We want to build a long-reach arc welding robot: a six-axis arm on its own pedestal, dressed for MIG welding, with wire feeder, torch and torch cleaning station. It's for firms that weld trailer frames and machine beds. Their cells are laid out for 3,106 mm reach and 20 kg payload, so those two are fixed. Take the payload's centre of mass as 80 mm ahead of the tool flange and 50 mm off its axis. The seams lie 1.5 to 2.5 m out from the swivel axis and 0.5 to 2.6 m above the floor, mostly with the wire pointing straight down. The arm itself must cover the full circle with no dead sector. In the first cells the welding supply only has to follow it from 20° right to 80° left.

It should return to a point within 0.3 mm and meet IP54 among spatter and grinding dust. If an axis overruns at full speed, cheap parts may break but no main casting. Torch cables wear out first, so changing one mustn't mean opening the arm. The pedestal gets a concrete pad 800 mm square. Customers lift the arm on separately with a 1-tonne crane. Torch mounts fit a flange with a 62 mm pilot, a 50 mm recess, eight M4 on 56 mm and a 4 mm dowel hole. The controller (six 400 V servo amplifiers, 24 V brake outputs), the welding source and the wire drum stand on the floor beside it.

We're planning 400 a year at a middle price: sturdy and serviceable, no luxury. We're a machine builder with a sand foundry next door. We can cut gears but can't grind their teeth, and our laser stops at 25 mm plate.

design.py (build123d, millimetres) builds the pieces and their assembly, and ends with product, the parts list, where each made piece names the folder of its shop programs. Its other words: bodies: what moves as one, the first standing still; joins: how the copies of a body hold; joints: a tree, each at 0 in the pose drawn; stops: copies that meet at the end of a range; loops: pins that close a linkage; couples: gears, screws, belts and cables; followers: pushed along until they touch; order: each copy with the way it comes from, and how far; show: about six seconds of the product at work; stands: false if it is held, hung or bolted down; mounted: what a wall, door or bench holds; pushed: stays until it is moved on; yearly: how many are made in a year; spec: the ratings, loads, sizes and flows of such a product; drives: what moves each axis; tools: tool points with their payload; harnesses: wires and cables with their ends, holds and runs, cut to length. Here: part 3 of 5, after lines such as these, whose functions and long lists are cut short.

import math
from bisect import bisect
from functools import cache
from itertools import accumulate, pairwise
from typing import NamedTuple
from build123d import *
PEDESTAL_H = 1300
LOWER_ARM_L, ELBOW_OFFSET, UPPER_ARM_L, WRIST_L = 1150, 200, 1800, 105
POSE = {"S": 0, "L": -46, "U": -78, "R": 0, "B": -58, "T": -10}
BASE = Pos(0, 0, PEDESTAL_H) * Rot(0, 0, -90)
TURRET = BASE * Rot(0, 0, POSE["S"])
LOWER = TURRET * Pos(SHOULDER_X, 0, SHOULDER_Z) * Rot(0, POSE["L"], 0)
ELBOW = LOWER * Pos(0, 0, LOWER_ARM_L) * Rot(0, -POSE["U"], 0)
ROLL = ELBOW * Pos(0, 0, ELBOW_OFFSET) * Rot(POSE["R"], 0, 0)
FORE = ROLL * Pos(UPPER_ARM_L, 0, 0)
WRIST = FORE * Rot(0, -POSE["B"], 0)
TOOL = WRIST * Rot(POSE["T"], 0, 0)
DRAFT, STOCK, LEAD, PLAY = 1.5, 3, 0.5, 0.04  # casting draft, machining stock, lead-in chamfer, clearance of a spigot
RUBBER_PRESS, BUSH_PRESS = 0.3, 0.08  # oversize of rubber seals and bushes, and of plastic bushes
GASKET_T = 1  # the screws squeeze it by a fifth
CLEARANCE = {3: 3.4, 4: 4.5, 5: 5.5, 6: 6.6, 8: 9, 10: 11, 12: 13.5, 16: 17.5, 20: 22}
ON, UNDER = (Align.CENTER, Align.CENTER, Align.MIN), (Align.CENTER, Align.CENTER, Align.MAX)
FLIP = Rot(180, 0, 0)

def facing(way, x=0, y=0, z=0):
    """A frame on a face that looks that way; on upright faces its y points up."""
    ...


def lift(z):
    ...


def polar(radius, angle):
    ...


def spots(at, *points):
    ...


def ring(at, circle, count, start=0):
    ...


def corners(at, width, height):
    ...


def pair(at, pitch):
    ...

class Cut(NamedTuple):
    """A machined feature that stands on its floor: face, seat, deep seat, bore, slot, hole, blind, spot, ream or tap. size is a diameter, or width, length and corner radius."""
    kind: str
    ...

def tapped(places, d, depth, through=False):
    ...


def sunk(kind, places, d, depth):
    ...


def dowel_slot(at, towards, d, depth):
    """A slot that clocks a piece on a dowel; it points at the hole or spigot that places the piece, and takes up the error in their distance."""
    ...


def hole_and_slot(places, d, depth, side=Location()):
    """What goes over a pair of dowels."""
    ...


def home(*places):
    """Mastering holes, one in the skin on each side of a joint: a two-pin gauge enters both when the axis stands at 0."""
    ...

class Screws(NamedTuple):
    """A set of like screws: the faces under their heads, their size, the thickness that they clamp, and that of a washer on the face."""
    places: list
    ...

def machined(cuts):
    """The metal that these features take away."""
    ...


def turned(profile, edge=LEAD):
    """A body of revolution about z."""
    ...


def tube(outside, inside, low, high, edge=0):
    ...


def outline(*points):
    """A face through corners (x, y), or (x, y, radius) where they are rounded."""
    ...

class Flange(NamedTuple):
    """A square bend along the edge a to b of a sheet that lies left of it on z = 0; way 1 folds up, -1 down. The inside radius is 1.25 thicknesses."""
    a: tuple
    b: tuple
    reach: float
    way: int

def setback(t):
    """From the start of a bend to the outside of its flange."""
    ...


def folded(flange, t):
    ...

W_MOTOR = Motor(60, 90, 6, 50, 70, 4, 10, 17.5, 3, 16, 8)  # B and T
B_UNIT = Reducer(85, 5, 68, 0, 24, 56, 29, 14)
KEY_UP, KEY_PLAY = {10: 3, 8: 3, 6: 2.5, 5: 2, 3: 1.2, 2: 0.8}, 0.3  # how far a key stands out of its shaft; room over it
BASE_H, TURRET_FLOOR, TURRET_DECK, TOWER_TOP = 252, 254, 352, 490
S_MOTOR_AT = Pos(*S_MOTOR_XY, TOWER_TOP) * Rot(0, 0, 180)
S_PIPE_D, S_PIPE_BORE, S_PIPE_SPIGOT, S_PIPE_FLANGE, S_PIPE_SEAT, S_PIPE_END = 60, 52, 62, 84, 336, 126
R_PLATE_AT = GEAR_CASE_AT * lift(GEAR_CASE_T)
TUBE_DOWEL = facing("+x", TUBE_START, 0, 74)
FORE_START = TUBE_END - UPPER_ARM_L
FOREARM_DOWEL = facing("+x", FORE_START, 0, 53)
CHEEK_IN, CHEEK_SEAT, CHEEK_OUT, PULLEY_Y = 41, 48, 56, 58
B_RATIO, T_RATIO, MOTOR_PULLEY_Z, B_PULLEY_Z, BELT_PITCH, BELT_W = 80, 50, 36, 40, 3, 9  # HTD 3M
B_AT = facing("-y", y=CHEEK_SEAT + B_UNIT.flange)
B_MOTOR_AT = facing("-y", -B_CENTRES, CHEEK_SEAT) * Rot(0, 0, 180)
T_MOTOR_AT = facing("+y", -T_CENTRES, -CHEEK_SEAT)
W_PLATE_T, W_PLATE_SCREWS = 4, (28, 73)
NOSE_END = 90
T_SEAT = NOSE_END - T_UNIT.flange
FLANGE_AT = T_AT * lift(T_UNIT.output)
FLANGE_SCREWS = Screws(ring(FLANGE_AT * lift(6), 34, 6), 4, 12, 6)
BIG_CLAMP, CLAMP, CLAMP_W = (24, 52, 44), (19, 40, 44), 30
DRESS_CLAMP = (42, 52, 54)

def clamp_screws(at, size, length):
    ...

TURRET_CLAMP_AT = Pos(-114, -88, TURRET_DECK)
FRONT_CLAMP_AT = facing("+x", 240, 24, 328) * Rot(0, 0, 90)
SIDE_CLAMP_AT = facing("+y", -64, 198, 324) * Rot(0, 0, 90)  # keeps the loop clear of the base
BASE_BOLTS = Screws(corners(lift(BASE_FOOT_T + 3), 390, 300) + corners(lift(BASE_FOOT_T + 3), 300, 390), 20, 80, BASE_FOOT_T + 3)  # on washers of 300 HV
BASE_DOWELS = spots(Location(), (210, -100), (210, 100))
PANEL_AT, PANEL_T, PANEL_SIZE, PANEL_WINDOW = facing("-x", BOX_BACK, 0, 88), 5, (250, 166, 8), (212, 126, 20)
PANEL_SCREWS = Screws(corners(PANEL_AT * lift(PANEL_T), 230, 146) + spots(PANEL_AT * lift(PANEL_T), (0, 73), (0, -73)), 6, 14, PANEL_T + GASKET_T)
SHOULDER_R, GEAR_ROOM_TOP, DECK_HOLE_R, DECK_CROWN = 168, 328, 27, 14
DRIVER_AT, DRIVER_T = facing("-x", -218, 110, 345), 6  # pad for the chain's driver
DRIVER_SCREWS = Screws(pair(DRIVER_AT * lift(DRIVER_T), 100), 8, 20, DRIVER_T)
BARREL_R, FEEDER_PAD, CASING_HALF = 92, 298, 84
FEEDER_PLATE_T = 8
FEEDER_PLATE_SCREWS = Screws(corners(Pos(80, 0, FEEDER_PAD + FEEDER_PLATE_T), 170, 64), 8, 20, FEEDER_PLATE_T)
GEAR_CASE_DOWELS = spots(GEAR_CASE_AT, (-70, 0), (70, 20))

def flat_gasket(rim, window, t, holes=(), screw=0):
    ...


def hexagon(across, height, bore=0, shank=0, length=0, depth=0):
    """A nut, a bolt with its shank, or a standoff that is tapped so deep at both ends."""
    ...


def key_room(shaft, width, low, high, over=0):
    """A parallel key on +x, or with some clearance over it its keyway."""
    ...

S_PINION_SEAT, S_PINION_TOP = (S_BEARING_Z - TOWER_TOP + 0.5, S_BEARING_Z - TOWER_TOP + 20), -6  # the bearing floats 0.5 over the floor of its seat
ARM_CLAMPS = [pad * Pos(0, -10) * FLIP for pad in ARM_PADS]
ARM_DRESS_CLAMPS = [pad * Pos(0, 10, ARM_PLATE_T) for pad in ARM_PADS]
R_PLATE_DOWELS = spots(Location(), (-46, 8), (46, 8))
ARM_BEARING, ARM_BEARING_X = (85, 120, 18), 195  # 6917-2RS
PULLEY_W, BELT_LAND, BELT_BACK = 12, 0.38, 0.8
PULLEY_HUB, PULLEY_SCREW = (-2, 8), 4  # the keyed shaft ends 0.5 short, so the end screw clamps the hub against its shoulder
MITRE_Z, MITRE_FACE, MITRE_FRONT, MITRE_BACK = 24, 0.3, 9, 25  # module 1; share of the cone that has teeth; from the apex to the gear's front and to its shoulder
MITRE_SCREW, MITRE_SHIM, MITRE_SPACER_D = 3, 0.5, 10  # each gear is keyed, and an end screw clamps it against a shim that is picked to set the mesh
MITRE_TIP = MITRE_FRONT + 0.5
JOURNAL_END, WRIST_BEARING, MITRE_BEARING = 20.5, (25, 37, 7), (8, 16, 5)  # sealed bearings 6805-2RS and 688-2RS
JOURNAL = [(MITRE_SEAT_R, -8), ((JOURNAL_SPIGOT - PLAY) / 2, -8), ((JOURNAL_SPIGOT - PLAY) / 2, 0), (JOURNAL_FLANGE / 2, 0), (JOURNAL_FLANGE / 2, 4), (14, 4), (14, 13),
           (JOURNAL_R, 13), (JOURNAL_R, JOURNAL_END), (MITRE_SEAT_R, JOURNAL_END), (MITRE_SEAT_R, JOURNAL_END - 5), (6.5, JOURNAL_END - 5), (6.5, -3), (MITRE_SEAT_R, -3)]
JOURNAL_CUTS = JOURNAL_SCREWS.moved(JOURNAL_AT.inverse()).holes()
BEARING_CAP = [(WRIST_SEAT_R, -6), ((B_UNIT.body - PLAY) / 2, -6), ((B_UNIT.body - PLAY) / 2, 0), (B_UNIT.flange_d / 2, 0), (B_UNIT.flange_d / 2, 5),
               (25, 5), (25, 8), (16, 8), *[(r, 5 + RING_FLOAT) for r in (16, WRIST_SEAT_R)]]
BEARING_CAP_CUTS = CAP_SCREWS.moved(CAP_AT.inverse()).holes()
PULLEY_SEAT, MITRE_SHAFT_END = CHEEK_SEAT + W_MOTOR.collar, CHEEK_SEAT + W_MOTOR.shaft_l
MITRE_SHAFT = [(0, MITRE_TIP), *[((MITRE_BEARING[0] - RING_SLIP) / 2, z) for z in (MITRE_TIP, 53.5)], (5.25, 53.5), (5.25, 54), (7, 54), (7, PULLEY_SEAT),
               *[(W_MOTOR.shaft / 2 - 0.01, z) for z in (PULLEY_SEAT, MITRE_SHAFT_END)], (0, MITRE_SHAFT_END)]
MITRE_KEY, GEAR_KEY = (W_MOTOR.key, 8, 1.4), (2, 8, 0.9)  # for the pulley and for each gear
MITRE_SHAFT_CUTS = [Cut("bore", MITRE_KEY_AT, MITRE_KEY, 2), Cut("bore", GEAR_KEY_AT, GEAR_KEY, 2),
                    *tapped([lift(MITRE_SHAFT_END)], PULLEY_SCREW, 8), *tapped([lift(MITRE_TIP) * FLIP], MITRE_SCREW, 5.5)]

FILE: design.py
FLANGE_T = WRIST_L - NOSE_END - 1
TOOL_FLANGE = [(0, -2.5), (10 - PLAY / 2, -2.5), (10 - PLAY / 2, 0), (31, 0), (31, FLANGE_T), (25, FLANGE_T), (25, 6), (0, 6)]  # pilot 62, recess 50, eight M4 on 56
TOOL_FACE = facing("+x", WRIST_L)
ADAPTOR_SCREWS = Screws(ring(TOOL_FACE * lift(5), 56, 8), 4, 12, 5)
TOOL_DOWEL = TOOL_FACE * Pos(*polar(28, 67.5))
TOOL_FLANGE_CUTS = [c.moved(FLANGE_AT.inverse()) for c in FLANGE_SCREWS.holes() + ADAPTOR_SCREWS.taps() + sunk("ream", [TOOL_DOWEL], 4, 6)]


def make_wrist_motor_plate():
    with BuildPart() as plate:
        with BuildSketch():
            RectangleRounded(62, 62, 4)
            RectangleRounded(44, 83, 4)
            Circle(W_MOTOR.pilot / 2 + 0.2, mode=Mode.SUBTRACT)
            with GridLocations(*W_PLATE_SCREWS, 2, 2):  # slots set the belt's tension
                SlotCenterToCenter(3, CLEARANCE[4], mode=Mode.SUBTRACT)
        extrude(amount=W_PLATE_T)
        add(machined(W_PLATE_CUTS), mode=Mode.SUBTRACT)
    return plate.part


W_PLATE_CUTS = W_MOTOR.screws(lift(W_PLATE_T), 10).taps(W_PLATE_T)


def pitch_radius(teeth):
    return teeth * BELT_PITCH / (2 * math.pi)


def pulley(teeth):
    r = pitch_radius(teeth) - BELT_LAND
    with BuildPart() as part:
        with BuildSketch(Plane.XY.offset(1)):
            Circle(r)
            with PolarLocations(r - 0.3, teeth):
                Circle(1, mode=Mode.SUBTRACT)
        extrude(amount=PULLEY_W - 2)
        add([tube(2 * r + 5, 0, z, z + 1) for z in (0, PULLEY_W - 1)])
        add(tube(18, 0, *PULLEY_HUB))
        add([tube(18, 0, PULLEY_HUB[1], PULLEY_W), tube(W_MOTOR.shaft, 0, *PULLEY_HUB), key_room(W_MOTOR.shaft, W_MOTOR.key, *PULLEY_HUB, KEY_PLAY)], mode=Mode.SUBTRACT)
    return part.part

def belt(centres, driven):
    """Round the motor's pulley at the origin and the driven one on +x; its teeth are left out."""
    a, b = pitch_radius(MOTOR_PULLEY_Z), pitch_radius(driven)
    slant = 90 + math.degrees(math.asin((b - a) / centres))
    with BuildPart() as loop:
        for grow, mode in ((BELT_BACK, Mode.ADD), (-BELT_LAND, Mode.SUBTRACT)):
            near, far = [[Vector(x, 0) + Vector(polar(r + grow, angle)) for angle in (slant, middle, -slant)] for x, r, middle in ((0, a, 180), (centres, b, 0))]
            with BuildSketch(Plane.XY.offset((PULLEY_W - BELT_W) / 2)):
                with BuildLine():
                    ThreePointArc(*near)
                    ThreePointArc(*far)
                    Line(near[0], far[0])
                    Line(near[2], far[2])
                make_face()
            extrude(amount=BELT_W, dir=(0, 0, 1), mode=mode)
    return loop.part


def make_mitre_gear():
    """Its apex is the origin."""
    r, toe = MITRE_Z / 2, 1 - MITRE_FACE
    on_cone = lambda height, side: Vector(r + height * math.sqrt(0.5), side, r - height * math.sqrt(0.5))
    flank = [(-1.4, 0.95), (-0.6, 0.89), (0, 0.73), (0.5, 0.54), (1, 0.31)]  # height over the pitch cone, half thickness
    heel = [on_cone(h, w) for h, w in flank] + [on_cone(h, -w) for h, w in flank[::-1]]
    root = on_cone(-1.25, 0)
    with BuildPart() as gear:
        add(turned([(4, MITRE_FRONT), (toe * root.X, MITRE_FRONT), (root.X, root.Z), (9, 15), (9, MITRE_BACK - MITRE_SHIM), (4, MITRE_BACK - MITRE_SHIM)], 0))
        with PolarLocations(0, MITRE_Z):
            add(Solid.make_loft([Wire.make_polygon([p * k for p in heel]) for k in (toe + 0.01, 0.99)]))
        add(key_room(MITRE_BEARING[0], GEAR_KEY[0], 0, MITRE_BACK, KEY_PLAY), mode=Mode.SUBTRACT)
    return gear.part


def make_wrist_journal():
    with BuildPart() as journal:
        add(turned(JOURNAL))
        add(machined(JOURNAL_CUTS), mode=Mode.SUBTRACT)
    return journal.part


def make_bearing_cap():
    with BuildPart() as cap:
        add(turned(BEARING_CAP))
        add(machined(BEARING_CAP_CUTS), mode=Mode.SUBTRACT)
    return cap.part


def make_mitre_shaft():
    with BuildPart() as shaft:
        add(turned(MITRE_SHAFT))
        add(machined(MITRE_SHAFT_CUTS), mode=Mode.SUBTRACT)
    return shaft.part


def make_tool_flange():
    with BuildPart() as flange:
        add(turned(TOOL_FLANGE))
        add(machined(TOOL_FLANGE_CUTS), mode=Mode.SUBTRACT)
    return flange.part


# ---------------------------------------------------------------- connector panel
SOCKETS, SOCKET_PITCHES = spots(lift(PANEL_T), (-80, 0), (-24, 0)), (130, 83)  # heavy-duty sizes 24B and 10B: screws 32 x 130 and 32 x 83, cut-outs 36 x 113 and 36 x 66
SOCKET_SCREWS = Screws([p for at, pitch in zip(SOCKETS, SOCKET_PITCHES) for p in corners(at * lift(5), 32, pitch)], 4, 10, 5)
BATTERY_AT = Pos(50, 0, PANEL_T)
BATTERY_SCREWS = Screws(corners(BATTERY_AT * lift(3), 40, 72), 3, 8, 3)
BOARD_W, BOARD_H, BOARD_T, BOARD_HOLES, BOARD_POST = 96, 84, 1.6, (86, 74), 25
BOARD_AT = Pos(50, 0, -BOARD_POST) * Rot(0, 180, 0)
BOARD_POSTS = corners(Pos(50, 0) * FLIP, *BOARD_HOLES)
BOARD_SCREWS = Screws(corners(BOARD_AT * lift(BOARD_T), *BOARD_HOLES), 3, 6, BOARD_T)
EARTH_AT = Pos(-55, 54) * FLIP
SHELF_AT, SHELF_W, SHELF_L, SHELF_T = Pos(0, -60) * Rot(-90, 0, 0), 76, 190, 6
SHELF_CLAMP_AT = Pos(0, SHELF_L - 20, SHELF_T)
SHELF_CLAMP_SCREWS = clamp_screws(SHELF_CLAMP_AT, BIG_CLAMP, 50)
PANEL_CUTS = [*PANEL_SCREWS.moved(PANEL_AT.inverse()).holes(PANEL_T), *[Cut("bore", at * lift(-PANEL_T), (36, pitch - 17, 3), PANEL_T) for at, pitch in zip(SOCKETS, SOCKET_PITCHES)],
              *SOCKET_SCREWS.taps(PANEL_T), Cut("bore", BATTERY_AT * lift(-PANEL_T), (40, 60, 3), PANEL_T), *BATTERY_SCREWS.taps(PANEL_T),
              *tapped([p * FLIP * lift(PANEL_T) for p in BOARD_POSTS], 3, PANEL_T, True), *tapped([EARTH_AT * FLIP * lift(PANEL_T)], 5, PANEL_T, True)]


def make_connector_panel():
    with BuildPart() as panel:
        with BuildSketch():
            RectangleRounded(*PANEL_SIZE)
        extrude(amount=PANEL_T)
        add(machined(PANEL_CUTS), mode=Mode.SUBTRACT)
    return panel.part


PANEL_GASKET = [[(u * w / 2, v * h / 2, r) for u, v in ((-1, -1), (1, -1), (1, 1), (-1, 1))] for w, h, r in (PANEL_SIZE, PANEL_WINDOW)]
PANEL_HOLES = [(round(p.position.X), round(p.position.Y)) for p in PANEL_SCREWS.moved(PANEL_AT.inverse()).places]


def make_panel_gasket():
    return flat_gasket(*PANEL_GASKET, GASKET_T, PANEL_HOLES, PANEL_SCREWS.d)


def make_harness_shelf():
    with BuildPart() as shelf:
        extrude(outline((-SHELF_W / 2, 0), (SHELF_W / 2, 0), (SHELF_W / 2, SHELF_L, 6), (-SHELF_W / 2, SHELF_L, 6)), amount=SHELF_T)
        add(machined(SHELF_CLAMP_SCREWS.taps(SHELF_T)), mode=Mode.SUBTRACT)
    return shelf.part


def base_socket(pitch):
    with BuildPart() as socket:
        with BuildSketch():
            RectangleRounded(43, pitch + 10, 4)
            with GridLocations(32, pitch, 2, 2):
                Circle(CLEARANCE[4] / 2, mode=Mode.SUBTRACT)
        extrude(amount=5)
        with BuildSketch():
            RectangleRounded(43, pitch - 10, 5)
        extrude(amount=28)
        Box(33, pitch - 20, 14, align=UNDER)
        with Locations(lift(28)):
            Box(35, pitch - 18, 12, align=UNDER, mode=Mode.SUBTRACT)
    return socket.part


def make_battery_box():
    with BuildPart() as box:
        with BuildSketch():
            RectangleRounded(50, 82, 4)
        extrude(amount=3)
        Box(37, 57, 20, align=UNDER)
        add(machined(BATTERY_SCREWS.moved(BATTERY_AT.inverse()).holes()), mode=Mode.SUBTRACT)
    return box.part


def make_encoder_board():
    with BuildPart() as board:
        with BuildSketch():
            Rectangle(BOARD_W, BOARD_H)
            with GridLocations(*BOARD_HOLES, 2, 2):
                Circle(1.6, mode=Mode.SUBTRACT)
        extrude(amount=BOARD_T)
    return board.part


def standoff(across, length, d, stud):
    """Hexagon standoff, a stud below and tapped above."""
    with BuildPart() as post:
        add(hexagon(across, length, shank=d, length=stud))
        add(tube(d, 0, length - 2 * d, length), mode=Mode.SUBTRACT)
    return post.part


# ---------------------------------------------------------------- pedestal, placed from the robot's mounting face
FOOT, FOOT_T, FOOT_GAP, COLUMN_X, COLUMN_Y, COLUMN_T = 680, 20, 10, 460, 510, 10
TOP_STOCK, TOP_T, TOP_RIM = 40, 38, 23  # the top plate is faced flat after welding; its rim lies on the walls
TOP_PLAY, TOP_SPIGOT_R, TOP_HOLE_R = 1, 20, 120
TOP_SPIGOT = [side - 2 * (COLUMN_T + TOP_PLAY) for side in (COLUMN_X, COLUMN_Y)]  # it goes down between the walls, and the base bolts' threads run on through it
FOOT_TOP = FOOT_GAP + FOOT_T - PEDESTAL_H
COLUMN_H = -TOP_RIM - FOOT_TOP
ANCHORS = corners(lift(FOOT_TOP), 590, 596) + corners(lift(FOOT_TOP), 590, 400)
LEVELLERS = corners(lift(FOOT_TOP), 590, 498)
END_WALLS = [facing("+x", x, 0, -TOP_RIM) for x in (COLUMN_X / 2 - COLUMN_T, -COLUMN_X / 2)]
SIDE_WALLS = [facing("+y", 0, y, -TOP_RIM) for y in (COLUMN_Y / 2 - COLUMN_T, -COLUMN_Y / 2)]
RIB_HEIGHTS = (-440, -860)
BRACKET_T, BRACKET_W, BRACKET_HOLES, BRACKET_Z = 8, 100, (54, 32), -72
BRACKETS = [facing("+y", x, COLUMN_Y / 2, BRACKET_Z) for x in (168, -168)]
FRONT_BRACKET_AT = facing("+x", COLUMN_X / 2, 178, BRACKET_Z)
BRACKET_SCREWS, FRONT_BRACKET_SCREWS = [Screws([p for at in ats for p in corners(at * lift(BRACKET_T), *BRACKET_HOLES)], 8, 16, BRACKET_T) for ats in (BRACKETS, [FRONT_BRACKET_AT])]
STATION_PLATE_AT, STATION_PLATE_T = facing("+x", COLUMN_X / 2, 0, -160), 10
STATION_PLATE_SCREWS = Screws(corners(STATION_PLATE_AT * lift(STATION_PLATE_T), 104, 190), 10, 20, STATION_PLATE_T)
FOOT_CUTS = [c.moved(lift(FOOT_T - FOOT_TOP)) for c in sunk("hole", ANCHORS, 20, FOOT_T) + tapped(LEVELLERS, 16, FOOT_T, True)]
TOP_CUTS = [c.moved(lift(TOP_T)) for c in BASE_BOLTS.taps(TOP_T) + sunk("ream", BASE_DOWELS, 12, 15)]
END_WALL_CUTS = [c.moved(END_WALLS[0].inverse()) for c in FRONT_BRACKET_SCREWS.taps(COLUMN_T) + STATION_PLATE_SCREWS.taps(COLUMN_T)]
SIDE_WALL_CUTS = BRACKET_SCREWS.moved(SIDE_WALLS[0].inverse()).taps(COLUMN_T)


def make_foot_plate():
    with BuildPart() as plate:
        with BuildSketch():
            RectangleRounded(FOOT, FOOT, 20)
            Circle(50, mode=Mode.SUBTRACT)  # grout hole
        extrude(amount=FOOT_T)
        add(machined(FOOT_CUTS), mode=Mode.SUBTRACT)
    return plate.part


def top_blank(t):
    with BuildPart() as blank:
        with BuildSketch():
            RectangleRounded(*TOP_SPIGOT, TOP_SPIGOT_R)
        extrude(amount=TOP_T - TOP_RIM)
        with BuildSketch(Plane.XY.offset(TOP_T - TOP_RIM)):
            Rectangle(COLUMN_X, COLUMN_Y)
        extrude(amount=TOP_RIM + t - TOP_T)
        Hole(TOP_HOLE_R)
    return blank.part


def make_top_plate():
    with BuildPart() as plate:
        add(top_blank(TOP_T))
        add(machined(TOP_CUTS), mode=Mode.SUBTRACT)
    return plate.part


def column_wall(width, cuts):
    with BuildPart() as wall:
        Box(width, COLUMN_H, COLUMN_T, align=(Align.CENTER, Align.MAX, Align.MIN))
        add(machined(cuts), mode=Mode.SUBTRACT)
    return wall.part


def make_end_wall():
    return column_wall(COLUMN_Y, END_WALL_CUTS)


def make_side_wall():
    return column_wall(COLUMN_X - 2 * COLUMN_T, SIDE_WALL_CUTS)


def make_column_rib():
    with BuildPart() as rib:
        with BuildSketch() as plan:
            Rectangle(COLUMN_X - 2 * COLUMN_T, COLUMN_Y - 2 * COLUMN_T)
            chamfer(plan.vertices(), 20)
            RectangleRounded(COLUMN_X - 160, COLUMN_Y - 160, 60, mode=Mode.SUBTRACT)
        extrude(amount=COLUMN_T)
    return rib.part


# ---------------------------------------------------------------- rotary energy chain and its guide
CHAIN_OUT, CHAIN_IN, CHAIN_SIDE, CHAIN_H, CHAIN_BAR = 603, 507, 14, 62, 6  # middles of the side plates, their thickness and height; cross bars
CHAIN_LINKS, CHAIN_STEP, CHAIN_LOW, CHAIN_BEND_R, CHAIN_PLAY = 26, 9.5, 55, 147, 0.2
FIXED_END_ANGLE, CHAIN_BEND = 142.5, 45  # about the swivel, as drawn
CHAIN_MID, CHAIN_END_HOLES, CHAIN_MITRE = (CHAIN_OUT + CHAIN_IN) / 2, 52, 21
CHAIN_APEX, CHAIN_DIP = lift(CHAIN_LOW + CHAIN_BEND_R), math.degrees(math.atan(CHAIN_BEND_R / CHAIN_OUT))  # every pivot points at the apex, so the bend rolls round the swivel
CHAIN_EARS = [(r / math.cos(math.radians(CHAIN_DIP)), ear, pin) for r, ear, pin in ((CHAIN_OUT, 44, 12), (CHAIN_IN, 20, 8))]  # from the apex; diameters
LINK_HEAD, LINK_TAIL = [Rot(0, 0, side * CHAIN_STEP / 2) * Rot(0, 90 + CHAIN_DIP, 0) for side in (-1, 1)]
LINK_FLOOR = Pos(CHAIN_MID, 0, -CHAIN_BEND_R - CHAIN_H / 2)
LINK_DIMPLE = sunk("blind", [Rot(0, 90 + CHAIN_DIP, 0) * lift(CHAIN_EARS[0][0] + CHAIN_SIDE / 2)], 9, 5)  # in the outer plate, between the pivots


def chain_pivots(swivel=0):
    """The direction of each pivot from the apex, with the turret turned so far: along the lower run, round the bend and back along the upper run."""
    level, rise = polar(1, CHAIN_DIP)

    def pivot(run, bend=0):
        over = min(max(run * level / rise, 0), 180)
        down, aside = polar(rise, over)
        c, s = polar(1, bend + abs(run - over * rise / level))
        return level * c + aside * s, level * s - aside * c, -down

    def laid(bend):
        runs = [bend - FIXED_END_ANGLE - CHAIN_STEP]
        for _ in range(CHAIN_LINKS + 2):
            step = CHAIN_STEP
            for _ in range(5):
                step *= math.dist(pivot(-CHAIN_STEP), pivot(0)) / math.dist(pivot(runs[-1] + step), pivot(runs[-1]))
            runs.append(runs[-1] + step)
        return runs

    bend = CHAIN_BEND
    for _ in range(4):  # the bend goes half as far as the turret
        bend += (CHAIN_BEND + laid(CHAIN_BEND)[-1] + swivel - bend - laid(bend)[-1]) / 2
    return [Vector(pivot(run, bend)) for run in laid(bend)]


def chain_bends(swivel=0):
    """The angle of each pivot from its back stop."""
    pivots = chain_pivots(swivel)
    turns = [b.cross(c).get_signed_angle(a.cross(b), b) for a, b, c in zip(pivots, pivots[1:], pivots[2:])]
    return [turn - min(turns) for turn in turns]


def spanning(tail, head):
    return Plane((0, 0, 0), tail + head, head.cross(tail)).location


FIXED_END, *LINKS, MOVING_END = [CHAIN_APEX * spanning(*ends) * spanning(Plane(LINK_TAIL).z_dir, Plane(LINK_HEAD).z_dir).inverse() for ends in pairwise(chain_pivots())]
CHAIN_END_SCREWS = {side: Screws(pair(LINK_FLOOR * Pos(-6, -6 * side, CHAIN_BAR), CHAIN_END_HOLES), 6, 12, CHAIN_BAR) for side in (-1, 1)}


def chain_link(*sides):
    """It lies in the lower run with the apex at its origin; side -1 has the inner ears, side 1 the outer ones. An end bracket has one side only."""
    floor, lean, gap = LINK_FLOOR.position.Z, math.tan(math.radians(CHAIN_DIP)), math.degrees(CHAIN_PLAY / CHAIN_OUT) / 4
    start, stop = [side * (CHAIN_STEP / 2 - gap if side in sides else 2) for side in (-1, 1)]
    with BuildPart() as link:
        with BuildSketch(Rot(0, 0, start) * Plane.XZ.location):
            for r in (CHAIN_OUT, CHAIN_IN):
                add(outline(*[(r + u * CHAIN_SIDE / 2 + (z + r * lean) * lean, z) for u, z in ((-1, floor), (1, floor), (1, floor + CHAIN_H), (-1, floor + CHAIN_H))]))
        revolve(axis=Axis.Z, revolution_arc=stop - start)
        for height in (0, CHAIN_H - CHAIN_BAR)[:len(sides)]:
            with Locations(LINK_FLOOR * Pos(height * lean - 10, 0, height)):
                Box(CHAIN_OUT - CHAIN_IN + 6, 30, CHAIN_BAR, align=ON)
        for side in sides:
            at = LINK_TAIL if side > 0 else LINK_HEAD
            extrude(at * outline((0, 0), polar(CHAIN_H, 180 - CHAIN_MITRE), polar(CHAIN_H, 180 + CHAIN_MITRE)), amount=2 * CHAIN_OUT, mode=Mode.SUBTRACT)
            for reach, ear, pin in CHAIN_EARS:
                face = at * lift(reach) * Rot(90 - 90 * side, 0, 0)
                add(face * tube(ear + 1, 0, -CHAIN_SIDE, CHAIN_PLAY / 2), mode=Mode.SUBTRACT)
                add(face * tube(ear, 0, CHAIN_PLAY / 2, CHAIN_SIDE / 2))
                add(face * tube(pin + CHAIN_PLAY * (side < 0), 0, 0, CHAIN_SIDE), mode=Mode.SUBTRACT)
            if side > 0:  # the inner pivot is a moulded stud
                add(face * tube(pin, 0, -CHAIN_SIDE / 2, CHAIN_SIDE / 2))
        add(machined(CHAIN_END_SCREWS[sides[0]].holes() if len(sides) == 1 else LINK_DIMPLE), mode=Mode.SUBTRACT)
    return link.part


def make_chain_pin():
    reach, _, d = CHAIN_EARS[0]
    with BuildPart() as pin:
        with BuildSketch(Plane.XY.offset(reach + CHAIN_SIDE / 2)):
            SlotOverall(34, 18, rotation=90)
        extrude(amount=3)
        add(tube(d, 0, reach - CHAIN_SIDE / 2, reach + CHAIN_SIDE / 2))
    return pin.part


# The tray carries the chain over the sector that this cell works in, which the controller holds at S -25 to 90.
# Past its front end the lower run rests on its back stops, and comes back over a rounded nose.
TRAY_T, TRAY_IN, TRAY_OUT, TRAY_FROM, TRAY_TO = 6, 484, 636, 31, 166
TRAY_TOP = CHAIN_LOW - CHAIN_H / 2
RAIL_R, RAIL_D, RAIL_Z, RAIL_FROM, RAIL_TO, RAIL_POSTS = 624, 8, 47, 33, 141, 5
CHAIN_SCREWS, MOVING_END_SCREWS = CHAIN_END_SCREWS[-1].moved(FIXED_END), CHAIN_END_SCREWS[1].moved(MOVING_END)
TRAY_CLAMP_AT, DRIVER_CLAMP_AT = [at * Rot(0, 0, turn) * LINK_FLOOR * Pos(-6, 0) for at, turn in ((FIXED_END, 4), (MOVING_END, -4))]  # strain relief at both ends
TRAY_CLAMP_SCREWS, DRIVER_CLAMP_SCREWS = [clamp_screws(at, DRESS_CLAMP, 60) for at in (TRAY_CLAMP_AT, DRIVER_CLAMP_AT)]
TRAY_FLANGES = [Flange(polar(TRAY_IN + 6, TRAY_FROM), polar(TRAY_OUT - 6, TRAY_FROM), 30, -1)]
TRAY_SLOT = Rot(0, 0, 162) * Pos(CHAIN_MID, 0)
TRAY_CUTS = [c.moved(lift(TRAY_T - TRAY_TOP)) for c in CHAIN_SCREWS.taps(TRAY_T) + TRAY_CLAMP_SCREWS.taps(TRAY_T)]
BRACKET_ARM = TRAY_TOP - TRAY_T - BRACKET_T - BRACKET_Z  # height of a bracket's arm over its screws
BRACKET_FLANGES = [Flange((-BRACKET_W / 2, setback(BRACKET_T)), (BRACKET_W / 2, setback(BRACKET_T)), BRACKET_ARM + 26, -1)]
BRACKET_SEAT = Pos(0, BRACKET_ARM) * Rot(-90, 0, 180)  # from the face that it is screwed to into its own frame
DRIVER_Z = TRAY_TOP + CHAIN_H + 2 * CHAIN_BEND_R
DRIVER_CUTS = [c.moved(lift(-DRIVER_Z)) for c in MOVING_END_SCREWS.taps(DRIVER_T) + DRIVER_CLAMP_SCREWS.taps(DRIVER_T)]
DRIVER_ROOT = DRIVER_AT.position.X - setback(DRIVER_T)
DRIVER_FLANGES = [Flange((DRIVER_ROOT, 40), (DRIVER_ROOT, 180), 55, -1), Flange((-250, 190), (-390, 256), 96, -1)]


def make_chain_tray():
    with BuildPart() as tray:
        with BuildSketch():
            Circle(TRAY_OUT)
            Circle(TRAY_IN, mode=Mode.SUBTRACT)
            add(outline((0, 0), *[polar(2 * TRAY_OUT, a) for a in (TRAY_FROM, (TRAY_FROM + TRAY_TO) / 2, TRAY_TO)]), mode=Mode.INTERSECT)
            with Locations(TRAY_SLOT):  # the supply rises through it
                RectangleRounded(60, 150, 25, mode=Mode.SUBTRACT)
        extrude(amount=TRAY_T)
        add([folded(flange, TRAY_T) for flange in TRAY_FLANGES])
        add(machined(TRAY_CUTS), mode=Mode.SUBTRACT)
    return tray.part


def make_chain_rail():
    with BuildPart() as rail:
        with BuildSketch(Plane.XZ), Locations((RAIL_R, 0)):
            Circle(RAIL_D / 2)
        revolve(axis=Axis.Z, revolution_arc=RAIL_TO - RAIL_FROM)
    return rail.part


RAIL_POST_H = RAIL_Z - RAIL_D / 2 - TRAY_TOP


def make_rail_post():
    with BuildPart() as post:
        Cylinder(RAIL_D / 2, RAIL_POST_H, align=ON)
    return post.part


def tray_bracket(reach, skew):
    half, root = BRACKET_W / 2, setback(BRACKET_T)
    with BuildPart() as bracket:
        extrude(outline((-half, root), (half, root), (half, 30), (skew + 30, reach, 8), (skew - 30, reach, 8), (-half, 30)), amount=BRACKET_T)
        add([folded(flange, BRACKET_T) for flange in BRACKET_FLANGES])
        add(machined(FRONT_BRACKET_SCREWS.moved((FRONT_BRACKET_AT * BRACKET_SEAT).inverse()).holes()), mode=Mode.SUBTRACT)
    return bracket.part


def make_side_bracket():
    return tray_bracket(330, 0)


def make_front_bracket():
    return tray_bracket(245, -185)


def make_chain_driver():
    with BuildPart() as driver:
        extrude(outline((DRIVER_ROOT, 40), (DRIVER_ROOT, 180), (-250, 180), (-250, 190), (-390, 256), (-396, 250), (-428, 220), (-548, 282, 10), (-590, 178, 10), (-260, 40)), amount=DRIVER_T)
        add([folded(flange, DRIVER_T) for flange in DRIVER_FLANGES])
        add(machined(DRIVER_SCREWS.moved(lift(-DRIVER_Z)).holes() + DRIVER_CUTS), mode=Mode.SUBTRACT)
    return driver.part


# ---------------------------------------------------------------- torch cleaning station
BAR, BAR_WALL, BAR_R, BAR_HEIGHTS, POST_X, POST_FROM, POST_TO = 50, 5, 7.5, (-97, -223), 1033, -268, 15
BAR_START = COLUMN_X / 2 + STATION_PLATE_T
BAR_L = POST_X - BAR / 2 - BAR_START
TABLE_T = 10
CLEANER_AT, CLEANER = Pos(946, -12, POST_TO + TABLE_T), (164, 200, 236)
CLEANER_SCREWS = Screws(corners(CLEANER_AT * lift(-TABLE_T) * FLIP, 90, 150), 8, 20, TABLE_T)
BOTTLE_TRAY_AT, BOTTLE_TRAY_T, BOTTLE_TRAY = Pos(972, BAR / 2 + 54, -319), 3, (198, 108)
BOTTLE, BOTTLE_H, BOTTLES = 90, 188, pair(BOTTLE_TRAY_AT * lift(BOTTLE_TRAY_T), 92)
TRAY_HALF_X, TRAY_HALF_Y = [size / 2 - setback(BOTTLE_TRAY_T) for size in BOTTLE_TRAY]
BOTTLE_TRAY_FLANGES = [Flange((-TRAY_HALF_X, -TRAY_HALF_Y), (TRAY_HALF_X, -TRAY_HALF_Y), 112, 1), Flange((TRAY_HALF_X, TRAY_HALF_Y), (-TRAY_HALF_X, TRAY_HALF_Y), 48, 1),
                       Flange((TRAY_HALF_X, -TRAY_HALF_Y), (TRAY_HALF_X, TRAY_HALF_Y), 48, 1), Flange((-TRAY_HALF_X, TRAY_HALF_Y), (-TRAY_HALF_X, -TRAY_HALF_Y), 48, 1)]
BOTTLE_TRAY_SCREWS = Screws(pair(facing("+y", 945, BAR / 2 + BOTTLE_TRAY_T, BAR_HEIGHTS[1]), 80), 5, 8, BOTTLE_TRAY_T)
REGULATOR_AT = facing("+y", 675, BAR / 2, BAR_HEIGHTS[1])
REGULATOR_SCREWS = Screws(pair(REGULATOR_AT * lift(4), 90), 5, 10, 4)
BARS = [facing("+x", BAR_START, 0, z) for z in BAR_HEIGHTS]
LOWER_BAR_CUTS = [c.moved(BARS[1].inverse()) for c in BOTTLE_TRAY_SCREWS.taps(BAR_WALL) + REGULATOR_SCREWS.taps(BAR_WALL)]


def square_tube(length, cuts=()):
    with BuildPart() as bar:
        with BuildSketch():
            RectangleRounded(BAR, BAR, BAR_R)
            RectangleRounded(BAR - 2 * BAR_WALL, BAR - 2 * BAR_WALL, BAR_R - BAR_WALL, mode=Mode.SUBTRACT)
        extrude(amount=length)
        if cuts:
            add(machined(cuts), mode=Mode.SUBTRACT)
    return bar.part


def make_upper_bar():
    return square_tube(BAR_L)


def make_lower_bar():
    return square_tube(BAR_L, LOWER_BAR_CUTS)


def make_station_post():
    return square_tube(POST_TO - POST_FROM)


def make_station_plate():
    with BuildPart() as plate:
        with BuildSketch():
            RectangleRounded(140, 226, 8)
            with GridLocations(1, BAR_HEIGHTS[0] - BAR_HEIGHTS[1], 1, 2):  # vents
                Circle(6, mode=Mode.SUBTRACT)
        extrude(amount=STATION_PLATE_T)
        add(machined(STATION_PLATE_SCREWS.moved(STATION_PLATE_AT.inverse()).holes()), mode=Mode.SUBTRACT)
    return plate.part


def make_station_table():
    with BuildPart() as table:
        extrude(outline((-70, -92, 8), (70, -92, 8), (118, -24, 8), (118, 44, 8), (70, 92, 8), (-70, 92, 8)), amount=TABLE_T)
        add(machined(CLEANER_SCREWS.moved((CLEANER_AT * lift(-TABLE_T)).inverse()).holes()), mode=Mode.SUBTRACT)
    return table.part


def make_torch_cleaner():
    with BuildPart() as cleaner:
        Box(CLEANER[0] - 30, CLEANER[1] - 20, 12, align=ON)
        with BuildSketch(Plane.XY.offset(12)):
            RectangleRounded(*CLEANER[:2], 5)
        extrude(amount=CLEANER[2] - 12)
        with Locations((0, CLEANER[1] / 2, 145)):  # window
            Box(CLEANER[0] - 14, 4, 54, mode=Mode.SUBTRACT)
        add(machined(CLEANER_SCREWS.moved(CLEANER_AT.inverse()).taps()), mode=Mode.SUBTRACT)
    return cleaner.part


def make_cleaner_window():
    with BuildPart() as window, Locations((0, CLEANER[1] / 2 - 1, 145)):
        Box(CLEANER[0] - 14, 2, 54)
    return window.part


def make_reamer_head():
    """Nozzle vice over the air motor and its cutter."""
    with BuildPart() as head:
        with Locations((32, 0, 160)):
            Box(64, 90, 26)
            Hole(15)
        with Locations((6, 0, 100)):
            Box(12, 70, 120)
        with Locations((32, 0, 30)):
            Cylinder(23, 75, align=ON)
            Cylinder(7, 110, align=ON)
        with Locations((52, 0, 95)):
            Box(20, 84, 12)
            with GridLocations(1, 68, 1, 2):
                Cylinder(5, 56, align=ON)
    return head.part


def make_bottle_tray():
    with BuildPart() as tray:
        Box(2 * TRAY_HALF_X, 2 * TRAY_HALF_Y, BOTTLE_TRAY_T, align=ON)
        add([folded(flange, BOTTLE_TRAY_T) for flange in BOTTLE_TRAY_FLANGES])
        add(machined(BOTTLE_TRAY_SCREWS.moved(BOTTLE_TRAY_AT.inverse()).holes()), mode=Mode.SUBTRACT)
    return tray.part


def make_bottle():
    with BuildPart() as bottle:
        with BuildSketch():
            RectangleRounded(BOTTLE, BOTTLE, 14)
        extrude(amount=BOTTLE_H)
        fillet(bottle.faces().sort_by(Axis.Z)[-1].edges(), 12)
        Cylinder(27, BOTTLE_H + 28, align=ON)
        with BuildSketch(Plane.XY.offset(1.5)):
            RectangleRounded(BOTTLE - 3, BOTTLE - 3, 13)
        extrude(amount=BOTTLE_H - 12, mode=Mode.SUBTRACT)
        add(tube(50, 0, 10, BOTTLE_H + 28), mode=Mode.SUBTRACT)
    return bottle.part


def make_bottle_cap():
    return turned([(27, 6), (32, 6), (32, 32), (6, 32), (6, 50), (2, 50), (2, 28), (27, 28)])


def make_air_regulator():
    with BuildPart() as regulator:
        Box(106, 30, 4, align=ON)
        Box(70, 36, 40, align=ON)
        with Locations(facing("+y", 14, 18, 21)):
            Cylinder(17, 56, align=ON)
        add(machined(REGULATOR_SCREWS.moved(REGULATOR_AT.inverse()).holes()), mode=Mode.SUBTRACT)
    return regulator.part


# ---------------------------------------------------------------- wire feeder and cable boom on the elbow
FEEDER_DECK = FEEDER_PAD + FEEDER_PLATE_T
FEEDER_AT, FEEDER_L, FEEDER_W, FEEDER_H, FEEDER_FEET = Pos(-12, 52, FEEDER_DECK), 236, 150, 204, 26
FEEDER_SCREWS = Screws(corners(FEEDER_AT * lift(8), FEEDER_L + 26, 56), 6, 16, 8)
HOOD_SCREWS = Screws(pair(FEEDER_AT * Pos(0, 20, FEEDER_FEET + FEEDER_H + 5), 130), 5, 25, 17)
FEEDER_CASE_SCREWS = Screws(spots(FEEDER_AT * facing("+x", FEEDER_L / 2 - 2), (40, 110), (40, 142), (40, 166), (-64, 206)), 4, 8, 0)
COUPLER_AT, COUPLER = FEEDER_AT * facing("-y", -20, -FEEDER_W / 2, 160), (60, 96, 28)  # the sensors' cables pass the feeder here, each on a socket of its own
COUPLER_SCREWS = Screws(spots(COUPLER_AT * lift(COUPLER[2]), (0, -41), (0, 41)), 5, 35, COUPLER[2])
TORCH_OUTLET, FEEDER_INLET = facing("+x", FEEDER_L / 2 + 150, -50, 118), facing("-x", -FEEDER_L / 2 - 90, 0, 86)
DECK_CLAMPS = [Pos(x, -61, FEEDER_DECK) * Rot(0, 0, 90) for x in (25, -180)]
DECK_CLAMP_SCREWS = Screws([p for at in DECK_CLAMPS for p in clamp_screws(at, DRESS_CLAMP, 60).places], 6, 60, DRESS_CLAMP[2])
BOOM_CENTRE, BOOM_R, BOOM_Y, BOOM_T, BOOM_GAP = (957, 205), 758, 60, 4, 25
BOOM_ROOT, BOOM_TIP, BOOM_TIP_R, BOOM_STEP, BOOM_FIRST = (152, 292), 87, 24, 9.3, 158.5
BOOM_FOOT_AT, BOOM_FOOT = Pos(sum(BOOM_ROOT) / 2, BOOM_Y, FEEDER_DECK), (130, BOOM_GAP, 56)
BOOM_FOOT_SCREWS = Screws(pair(BOOM_FOOT_AT * lift(-FEEDER_PLATE_T) * FLIP, 104), 8, 25, FEEDER_PLATE_T)


def on_boom(angle, out=0):
    return tuple(Vector(BOOM_CENTRE) + Vector(polar(BOOM_R + out, angle)))[:2]


BOOM_SPACERS = [on_boom(BOOM_FIRST - BOOM_STEP * k) for k in (0.5, 1.5, 3.5, 5.5)] + [on_boom(BOOM_TIP)]
BOOM_BOLTS = [(sum(BOOM_ROOT) / 2 + dx, FEEDER_DECK + 44) for dx in (-36, 36)]
BOOM_SCREWS = Screws([facing(way, x, BOOM_Y + side * (BOOM_GAP / 2 + BOOM_T), z) for way, side in (("+y", 1), ("-y", -1)) for x, z in BOOM_BOLTS + BOOM_SPACERS], 6, 14, BOOM_T)
BOOM_FOOT_CUTS = [c.moved(BOOM_FOOT_AT.inverse()) for c in BOOM_FOOT_SCREWS.taps() + BOOM_SCREWS.taps(BOOM_GAP)[:2]]
FEEDER_PLATE_CUTS = [c.moved(lift(-FEEDER_PAD)) for c in FEEDER_PLATE_SCREWS.holes() + BOOM_FOOT_SCREWS.holes()
                     + FEEDER_SCREWS.taps(FEEDER_PLATE_T) + DECK_CLAMP_SCREWS.taps(FEEDER_PLATE_T)]
BALANCER_AT = Pos(BOOM_SPACERS[-1][0], BOOM_Y, BOOM_SPACERS[-1][1]) * Rot(0, POSE["U"] - POSE["L"], 0)


def make_feeder_plate():
    with BuildPart() as plate:
        extrude(outline((-205, -98, 10), (240, -98, 10), (300, 20, 10), (300, 96, 10), (-205, 96, 10)), amount=FEEDER_PLATE_T)
        add(machined(FEEDER_PLATE_CUTS), mode=Mode.SUBTRACT)
    return plate.part


def make_wire_feeder():
    with BuildPart() as feeder:
        Box(FEEDER_L + 46, 76, 8, align=ON)
        Box(FEEDER_L - 20, 76, FEEDER_FEET + 6, align=ON)
        with Locations((0, -12, FEEDER_FEET + 6)):
            Box(FEEDER_L - 4, FEEDER_W - 24, FEEDER_H - 18, align=ON)
        for at, d, length in ((TORCH_OUTLET, 44, 152), (FEEDER_INLET, 46, 92)):
            add(at * turned([(0, -length), (d / 2 + 8, -length), (d / 2 + 8, 30 - length), (d / 2, 34 - length), (d / 2 - 2, 0), (0, 0)]))
        with Locations((7, -20)):  # clears a screw of the plate
            Cylinder(10, 12, align=ON, mode=Mode.SUBTRACT)
        add(machined([c.moved(FEEDER_AT.inverse()) for c in FEEDER_SCREWS.holes() + HOOD_SCREWS.taps() + FEEDER_CASE_SCREWS.taps() + COUPLER_SCREWS.taps()]), mode=Mode.SUBTRACT)
    return feeder.part


def make_sensor_coupler():
    with BuildPart() as coupler:
        with BuildSketch():
            RectangleRounded(*COUPLER[:2], 5)
        extrude(amount=COUPLER[2])
        add(machined(COUPLER_SCREWS.moved(COUPLER_AT.inverse()).holes()), mode=Mode.SUBTRACT)
    return coupler.part


def make_feeder_hood():
    """Roof and side door, with the boss over the drive rolls' knob."""
    with BuildPart() as hood:
        with Locations(lift(FEEDER_FEET)):
            Box(FEEDER_L, FEEDER_W, FEEDER_H, align=ON)
        fillet(hood.edges(), 10)
        with Locations((0, -13, FEEDER_FEET - 1)):
            Box(FEEDER_L + 2, FEEDER_W - 22, FEEDER_H - 11, align=ON, mode=Mode.SUBTRACT)
        with BuildSketch(facing("+y", 0, FEEDER_W / 2, FEEDER_FEET + 88)):
            RectangleRounded(80, 78, 28)
        extrude(amount=35, taper=32)
        with BuildSketch(facing("+y", 0, FEEDER_W / 2, FEEDER_FEET + FEEDER_H / 2)):  # raised panel of the door
            RectangleRounded(FEEDER_L - 22, FEEDER_H - 22, 26)
        extrude(amount=7, taper=70)
        hinges = HOOD_SCREWS.moved(FEEDER_AT.inverse())
        with Locations(*hinges.places):
            Box(44, 22, 10, align=UNDER)
        add(machined(hinges.holes()), mode=Mode.SUBTRACT)
    return hood.part


def make_boom_cheek():
    middle = (170 + BOOM_TIP) / 2
    with BuildPart() as cheek:
        with BuildSketch():
            with BuildLine():
                Line((BOOM_ROOT[0], FEEDER_DECK + 1), (BOOM_ROOT[1], FEEDER_DECK + 1))
                ThreePointArc((BOOM_ROOT[1], FEEDER_DECK + 1), on_boom(middle, -44), on_boom(BOOM_TIP, -BOOM_TIP_R))
                ThreePointArc(on_boom(BOOM_TIP, -BOOM_TIP_R), on_boom(BOOM_TIP - math.degrees(BOOM_TIP_R / BOOM_R)), on_boom(BOOM_TIP, BOOM_TIP_R))
                ThreePointArc(on_boom(BOOM_TIP, BOOM_TIP_R), on_boom(middle, 58), (BOOM_ROOT[0], FEEDER_DECK + 1))
            make_face()
            for k in range(8):
                with Locations(on_boom(BOOM_FIRST - BOOM_STEP * k)):
                    Circle(min(34, 42 - 4 * k), mode=Mode.SUBTRACT)
            with Locations((BOOM_ROOT[1] - 14, FEEDER_DECK + 72)):  # for a cable tie
                SlotOverall(26, 8, rotation=75, mode=Mode.SUBTRACT)
            with Locations(*BOOM_BOLTS, *BOOM_SPACERS):
                Circle(CLEARANCE[6] / 2, mode=Mode.SUBTRACT)
        extrude(amount=BOOM_T, dir=(0, 0, 1))
    return cheek.part


def make_boom_foot():
    with BuildPart() as foot:
        Box(*BOOM_FOOT, align=ON)
        add(machined(BOOM_FOOT_CUTS), mode=Mode.SUBTRACT)
    return foot.part


def make_spring_balancer():
    """Hangs by its eye at the origin."""
    with BuildPart() as balancer:
        with BuildSketch(Plane.XZ):
            Circle(14)
            Rectangle(14, 50, align=(Align.CENTER, Align.MAX))
            Circle(6.2, mode=Mode.SUBTRACT)
        extrude(amount=BOOM_GAP / 2 - 0.5, both=True)
        extrude(Plane.XZ * outline((-75, -40, 45), (0, -235, 12), (75, -40, 45)), amount=24, both=True)
        add([tube(4, 0, -250, -200), tube(20, 0, -240, -220, 4)])
        with Locations(facing("-y", z=-272)):
            Torus(22, 4)
    return balancer.part


# ---------------------------------------------------------------- torch, its mount and the seam sensor
MOUNT_DOWEL, MOUNT_DOWEL_DEPTH = 4, 7


def dowelled(places, side=Location()):
    """Holes that hold the two dowels 4 x 12 of each joint of the mount, on its near side or with FLIP on its far side."""
    return sunk("ream", [p * side for p in places], MOUNT_DOWEL, MOUNT_DOWEL_DEPTH)


ADAPTOR_T, SHOCK_D, SHOCK_L = 10, 80, 55
ADAPTOR = [(0, -3), (25 - PLAY / 2, -3), (25 - PLAY / 2, 0), (SHOCK_D / 2, 0), (SHOCK_D / 2, ADAPTOR_T), (0, ADAPTOR_T)]
SHOCK_AT = TOOL_FACE * lift(ADAPTOR_T)
SHOCK_SCREWS = Screws(ring(SHOCK_AT * lift(12), 68, 4, 22.5), 5, 20, 12)

SHOCK_DOWELS = ring(SHOCK_AT, 68, 2, -22.5)
SHOCK_CASE_SCREWS = Screws([SHOCK_AT * Rot(0, 0, angle) * facing("+x", SHOCK_D / 2 - 0.5, 0, 13) for angle in (-22.5, 157.5)], 4, 6, 0)
ADAPTOR_CUTS = [c.moved(TOOL_FACE.inverse()) for c in ADAPTOR_SCREWS.holes() + ADAPTOR_SCREWS.counterbores(5) + SHOCK_SCREWS.taps(ADAPTOR_T)
                + dowel_slot(TOOL_DOWEL * FLIP, TOOL_FACE, 4, 7.5) + hole_and_slot(SHOCK_DOWELS, MOUNT_DOWEL, MOUNT_DOWEL_DEPTH)]
ADAPTOR_DRILLED = home(facing("-y", 0, -SHOCK_D / 2, ADAPTOR_T / 2))
TORCH_TILT, TORCH_D, TORCH_ARM_T = 15, 36, 30
TORCH_AT = Pos(280, 0, 223) * Rot(0, TORCH_TILT - 90, 0)  # middle of the clamp; z runs toward the cable
CLAMP_BACK, CLAMP_FRONT, CLAMP_WIDE, CLAMP_LONG = 34, 76, 62, 44
NECK_START, NECK_BEND_R, NECK_BEND, NOZZLE_L, STICK_OUT = -180, 80, 22, 66, 15
NOZZLE_AT = Pos(-NECK_BEND_R, 0, NECK_START) * Rot(0, NECK_BEND, 0) * Pos(NECK_BEND_R, 0, 0)
ARM_FOOT = WRIST_L + ADAPTOR_T + SHOCK_L
TORCH_ARM_AT = facing("-y", y=TORCH_ARM_T / 2)
TORCH_ARM_SCREWS = Screws(spots(facing("+x", ARM_FOOT + 28), (0, -13), (0, 13)), 6, 40, 28)
HOLDER_SCREWS = Screws(spots(facing("+x", 9 - CLAMP_BACK), (0, -9), (0, 9)), 6, 20, 9)
TORCH_CAP_SCREWS = Screws(pair(facing("+x", 14), 48), 6, 25, 14.5)
TORCH_INDEX = facing("+x", TORCH_D / 2 + 10)  # set screw that clocks the torch
SENSOR_ARM_T = 8
SENSOR_ARM_AT = facing("-y", y=CLAMP_WIDE / 2 + SENSOR_ARM_T)
SENSOR_ARM_SCREWS = Screws([p * FLIP for p in spots(SENSOR_ARM_AT, (66, 13), (66, -13))], 5, 16, SENSOR_ARM_T)
SEAM_SENSOR, STAND_OFF, LOOK_AHEAD = (56, 90, CLAMP_WIDE), 65, 58  # it rides in the wire's plane, so far over the work and ahead of the arc; under its dust bag
SEAM_SENSOR_AT = NOZZLE_AT * facing("-y", LOOK_AHEAD, CLAMP_WIDE / 2, STAND_OFF + SEAM_SENSOR[1] / 2 - NOZZLE_L - STICK_OUT)
SEAM_SENSOR_SCREWS = Screws([p * FLIP for p in spots(SEAM_SENSOR_AT * lift(-SENSOR_ARM_T), (-19, 34), (-19, 8))], 5, 16, SENSOR_ARM_T)
CAMERA, CAMERA_AT = (84, 34, 44), SENSOR_ARM_AT * Pos(96, -48, SENSOR_ARM_T) * Rot(0, 0, -8)
CAMERA_SCREWS = Screws([p * FLIP for p in spots(CAMERA_AT * lift(-SENSOR_ARM_T), (-24, 0), (0, 0))], 5, 16, SENSOR_ARM_T)
TORCH_ARM_DOWELS, HOLDER_DOWELS = spots(facing("+x", ARM_FOOT), (-10, -19), (10, 19)), spots(facing("+x", -CLAMP_BACK), (-10, -15), (10, 15))
CAP_DOWELS = spots(facing("+x"), (-24, -14), (24, 14))
SENSOR_ARM_DOWELS, SEAM_SENSOR_DOWELS = spots(SENSOR_ARM_AT * lift(SENSOR_ARM_T), (56, 13), (56, -13)), spots(SEAM_SENSOR_AT, (-9, 4), (-9, 38))
TORCH_ARM_CUTS = [c.moved(TORCH_ARM_AT.inverse()) for c in TORCH_ARM_SCREWS.holes_from_behind() + HOLDER_SCREWS.moved(TORCH_AT).taps()
                  + hole_and_slot(TORCH_ARM_DOWELS, MOUNT_DOWEL, MOUNT_DOWEL_DEPTH, FLIP) + dowelled([TORCH_AT * p for p in HOLDER_DOWELS])]
HOLDER_CUTS = [*HOLDER_SCREWS.holes(), *HOLDER_SCREWS.counterbores(10), *TORCH_CAP_SCREWS.taps(), *hole_and_slot(HOLDER_DOWELS, MOUNT_DOWEL, MOUNT_DOWEL_DEPTH, FLIP), *dowelled(CAP_DOWELS)]
TORCH_CAP_CUTS = [*TORCH_CAP_SCREWS.holes_from_behind(), *TORCH_CAP_SCREWS.counterbores(CLAMP_FRONT - 14), *SENSOR_ARM_SCREWS.taps(),
                  Cut("spot", TORCH_INDEX, 10, CLAMP_FRONT - TORCH_INDEX.position.X), *tapped([TORCH_INDEX], 6, 11, True), *hole_and_slot(CAP_DOWELS, MOUNT_DOWEL, MOUNT_DOWEL_DEPTH, FLIP),
                  *dowelled(SENSOR_ARM_DOWELS, FLIP), Cut("bore", facing("+y", 28, CLAMP_WIDE / 2 - 5), (26, 14, 3.1), 5)]
SENSOR_ARM_CUTS = [c.moved(SENSOR_ARM_AT.inverse()) for c in SENSOR_ARM_SCREWS.holes_from_behind() + SEAM_SENSOR_SCREWS.holes_from_behind() + CAMERA_SCREWS.holes_from_behind()
                   + hole_and_slot(SENSOR_ARM_DOWELS, MOUNT_DOWEL, SENSOR_ARM_T) + hole_and_slot(SEAM_SENSOR_DOWELS, MOUNT_DOWEL, SENSOR_ARM_T)]


def make_torch_adaptor():
    with BuildPart() as adaptor:
        add(turned(ADAPTOR))
        add(machined(ADAPTOR_CUTS + ADAPTOR_DRILLED), mode=Mode.SUBTRACT)
    return adaptor.part


def make_collision_sensor():
    with BuildPart() as sensor:
        add(turned([(0, 0), (SHOCK_D / 2, 0), (SHOCK_D / 2, SHOCK_L - 3), (26, SHOCK_L - 3), (26, SHOCK_L), (0, SHOCK_L)]))
        add(machined([c.moved(SHOCK_AT.inverse()) for c in SHOCK_SCREWS.holes() + [Cut("spot", p, 16, SHOCK_L) for p in SHOCK_SCREWS.places] + TORCH_ARM_SCREWS.taps()
                      + dowelled(SHOCK_DOWELS, FLIP) + dowelled(TORCH_ARM_DOWELS) + SHOCK_CASE_SCREWS.taps() + SHOCK_CASE_SCREWS.counterbores(1)]), mode=Mode.SUBTRACT)
    return sensor.part


def make_torch_arm():
    end = [(p.X, p.Z) for p in ((TORCH_AT * Pos(-CLAMP_BACK - back, 0, z)).position for back, z in ((24, -20), (0, -20), (0, 20), (24, 20)))]
    with BuildPart() as arm:
        extrude(outline((ARM_FOOT, -24), (ARM_FOOT + 28, -24, 4), (ARM_FOOT + 28, 26, 12), (*end[0], 20), *end[1:3], (*end[3], 20), (ARM_FOOT + 4, 62, 12), (ARM_FOOT, 26)), amount=TORCH_ARM_T)
        add(machined(TORCH_ARM_CUTS), mode=Mode.SUBTRACT)
    return arm.part


def clamp_half(x0, x1, cuts):
    with BuildPart() as half:
        with Locations(((x0 + x1) / 2, 0)):
            Box(x1 - x0, CLAMP_WIDE, CLAMP_LONG)
        Hole(TORCH_D / 2)
        add(machined(cuts), mode=Mode.SUBTRACT)
    return half.part


def make_torch_holder():
    return clamp_half(-CLAMP_BACK, -0.5, HOLDER_CUTS)


def make_torch_cap():
    return clamp_half(0.5, CLAMP_FRONT, TORCH_CAP_CUTS)


def sensor_arm_blank():
    with BuildPart() as blank:
        extrude(outline((50, 22, 6), (50, -36, 12), (30, -150, 12), (34, -197, 8), (55, -206, 8), (75, -160, 8), (56, -140, 12), (68, -60, 10), (106, -63, 8), (110, -38, 8),
                        (80, -30, 6), (80, 22, 6)), amount=SENSOR_ARM_T)
    return blank.part


def make_sensor_arm():
    with BuildPart() as arm:
        add(sensor_arm_blank())
        add(machined(SENSOR_ARM_CUTS), mode=Mode.SUBTRACT)
    return arm.part


def make_torch():
    with BuildPart() as torch:
        add(turned([(0, NECK_START), (10, NECK_START), (10, -150), (15, -146), (15, -128), (21, -122), (21, -23), (TORCH_D / 2, -23), (TORCH_D / 2, 23), (0, 23)], 0))
        with BuildSketch(Plane.XY.offset(NECK_START)):
            Circle(10)
        revolve(axis=Axis((-NECK_BEND_R, 0, NECK_START), (0, 1, 0)), revolution_arc=NECK_BEND)
    return torch.part


def make_torch_handle():
    return turned([(0, 23), (26, 23), (26, 90), (22, 100), (21, 130), (0, 130)], 2)


def make_gas_nozzle():
    """With the contact tip and the wire's end in it."""
    return turned([(0, -NOZZLE_L - STICK_OUT), (0.6, -NOZZLE_L - STICK_OUT), (0.6, 2 - NOZZLE_L), (4, 2 - NOZZLE_L), (4, -30), (8, -30), (8, -NOZZLE_L), (9.5, -NOZZLE_L), (13, -45), (13, 0), (0, 0)], 0)


def sensor_box(size, at, cuts):
    """It looks along its -y, through a sunk window."""
    with BuildPart() as box:
        Box(*size, align=ON)
        fillet(box.edges().filter_by(Axis.Z), 8)
        with Locations((0, -size[1] / 2, size[2] / 2)):
            Box(size[0] - 22, 3, size[2] - 16, mode=Mode.SUBTRACT)
        add(machined([c.moved(at.inverse()) for c in cuts]), mode=Mode.SUBTRACT)
    return box.part


# ---------------------------------------------------------------- where things go
PANEL, REAR, TORCH = BASE * PANEL_AT, ELBOW * R_PLATE_AT, TOOL * TORCH_AT
LEFT, RIGHT = facing("+y"), facing("-y")
MITRE_AT, T_MITRE_AT = FORE * RIGHT * Rot(0, 0, POSE["B"]), WRIST * facing("+x") * Rot(0, 0, 180 / MITRE_Z)
B_DRIVE_AT, T_DRIVE_AT = [FORE * at * lift(CHEEK_SEAT - PULLEY_Y) * FLIP for at in (B_MOTOR_AT, T_MOTOR_AT)]
B_DRIVEN_AT, T_DRIVEN_AT = FORE * B_AT * lift(CHEEK_SEAT + B_UNIT.flange - PULLEY_Y) * FLIP, MITRE_AT * lift(PULLEY_Y)
PULLEYS = [B_DRIVE_AT, T_DRIVE_AT, T_DRIVEN_AT, B_DRIVEN_AT]
B_INPUT_END, T_INPUT_END = CHEEK_SEAT + B_UNIT.flange - MITRE_SHAFT_END, MITRE_TIP - T_SEAT
DRESS_CLAMPS = [BASE * TRAY_CLAMP_AT, TURRET * FRONT_CLAMP_AT, *[LOWER * at for at in ARM_DRESS_CLAMPS], *[ELBOW * at for at in DECK_CLAMPS], TURRET * DRIVER_CLAMP_AT, TURRET * SIDE_CLAMP_AT]
HARNESS_CLAMPS = [TURRET * TURRET_CLAMP_AT, LOWER * ARM_CLAMPS[0]]
DOWELS = [*[ELBOW * p * lift(-9) for p in GEAR_CASE_DOWELS], *[REAR * p * lift(-9) for p in R_PLATE_DOWELS], ROLL * TUBE_DOWEL * lift(-9), FORE * FOREARM_DOWEL * lift(-9)]
MOUNT_DOWELS = [*[TOOL * p for p in SHOCK_DOWELS + TORCH_ARM_DOWELS], *[TORCH * p for p in HOLDER_DOWELS + CAP_DOWELS + SENSOR_ARM_DOWELS + SEAM_SENSOR_DOWELS]]
BUSH_AT, FOREARM_BUSH_AT = TURRET * lift(TURRET_DECK), facing("+x", FORE_START)
# Where the harness enters a closed room its sleeve stops short, and the spread wires are potted in the bush's cup: outside, bundle, from and to.
# The compound also fills the gaps between the wires; only its rim is drawn
SWIVEL_POTTING, INLET_POTTING, OUTLET_POTTING = (40, BIG_CLAMP[0], 2, DECK_CROWN + 3), (27, CLAMP[0], 2, 12), (18, 11, -3, 3)
HARNESS_BUSH = [(BIG_CLAMP[0] / 2, -16), *[((S_PIPE_BORE + RUBBER_PRESS) / 2, z) for z in (-16, 0)], (DECK_HOLE_R, 0),
                *[(r, SWIVEL_POTTING[3]) for r in (DECK_HOLE_R, BIG_CLAMP[0] / 2)]]  # it stands proud of the deck, so no water gathers on it
INLET_BUSH = [(CLAMP[0] / 2, -10), *[(14 + RUBBER_PRESS / 2, z) for z in (-10, 0)], (17, 0), (17, 12), (CLAMP[0] / 2, 12)]
S_BEARING_AT, ARM_BEARING_AT = TURRET * S_MOTOR_AT * lift(S_PINION_SEAT[0]), ROLL * facing("+x", ARM_BEARING_X)
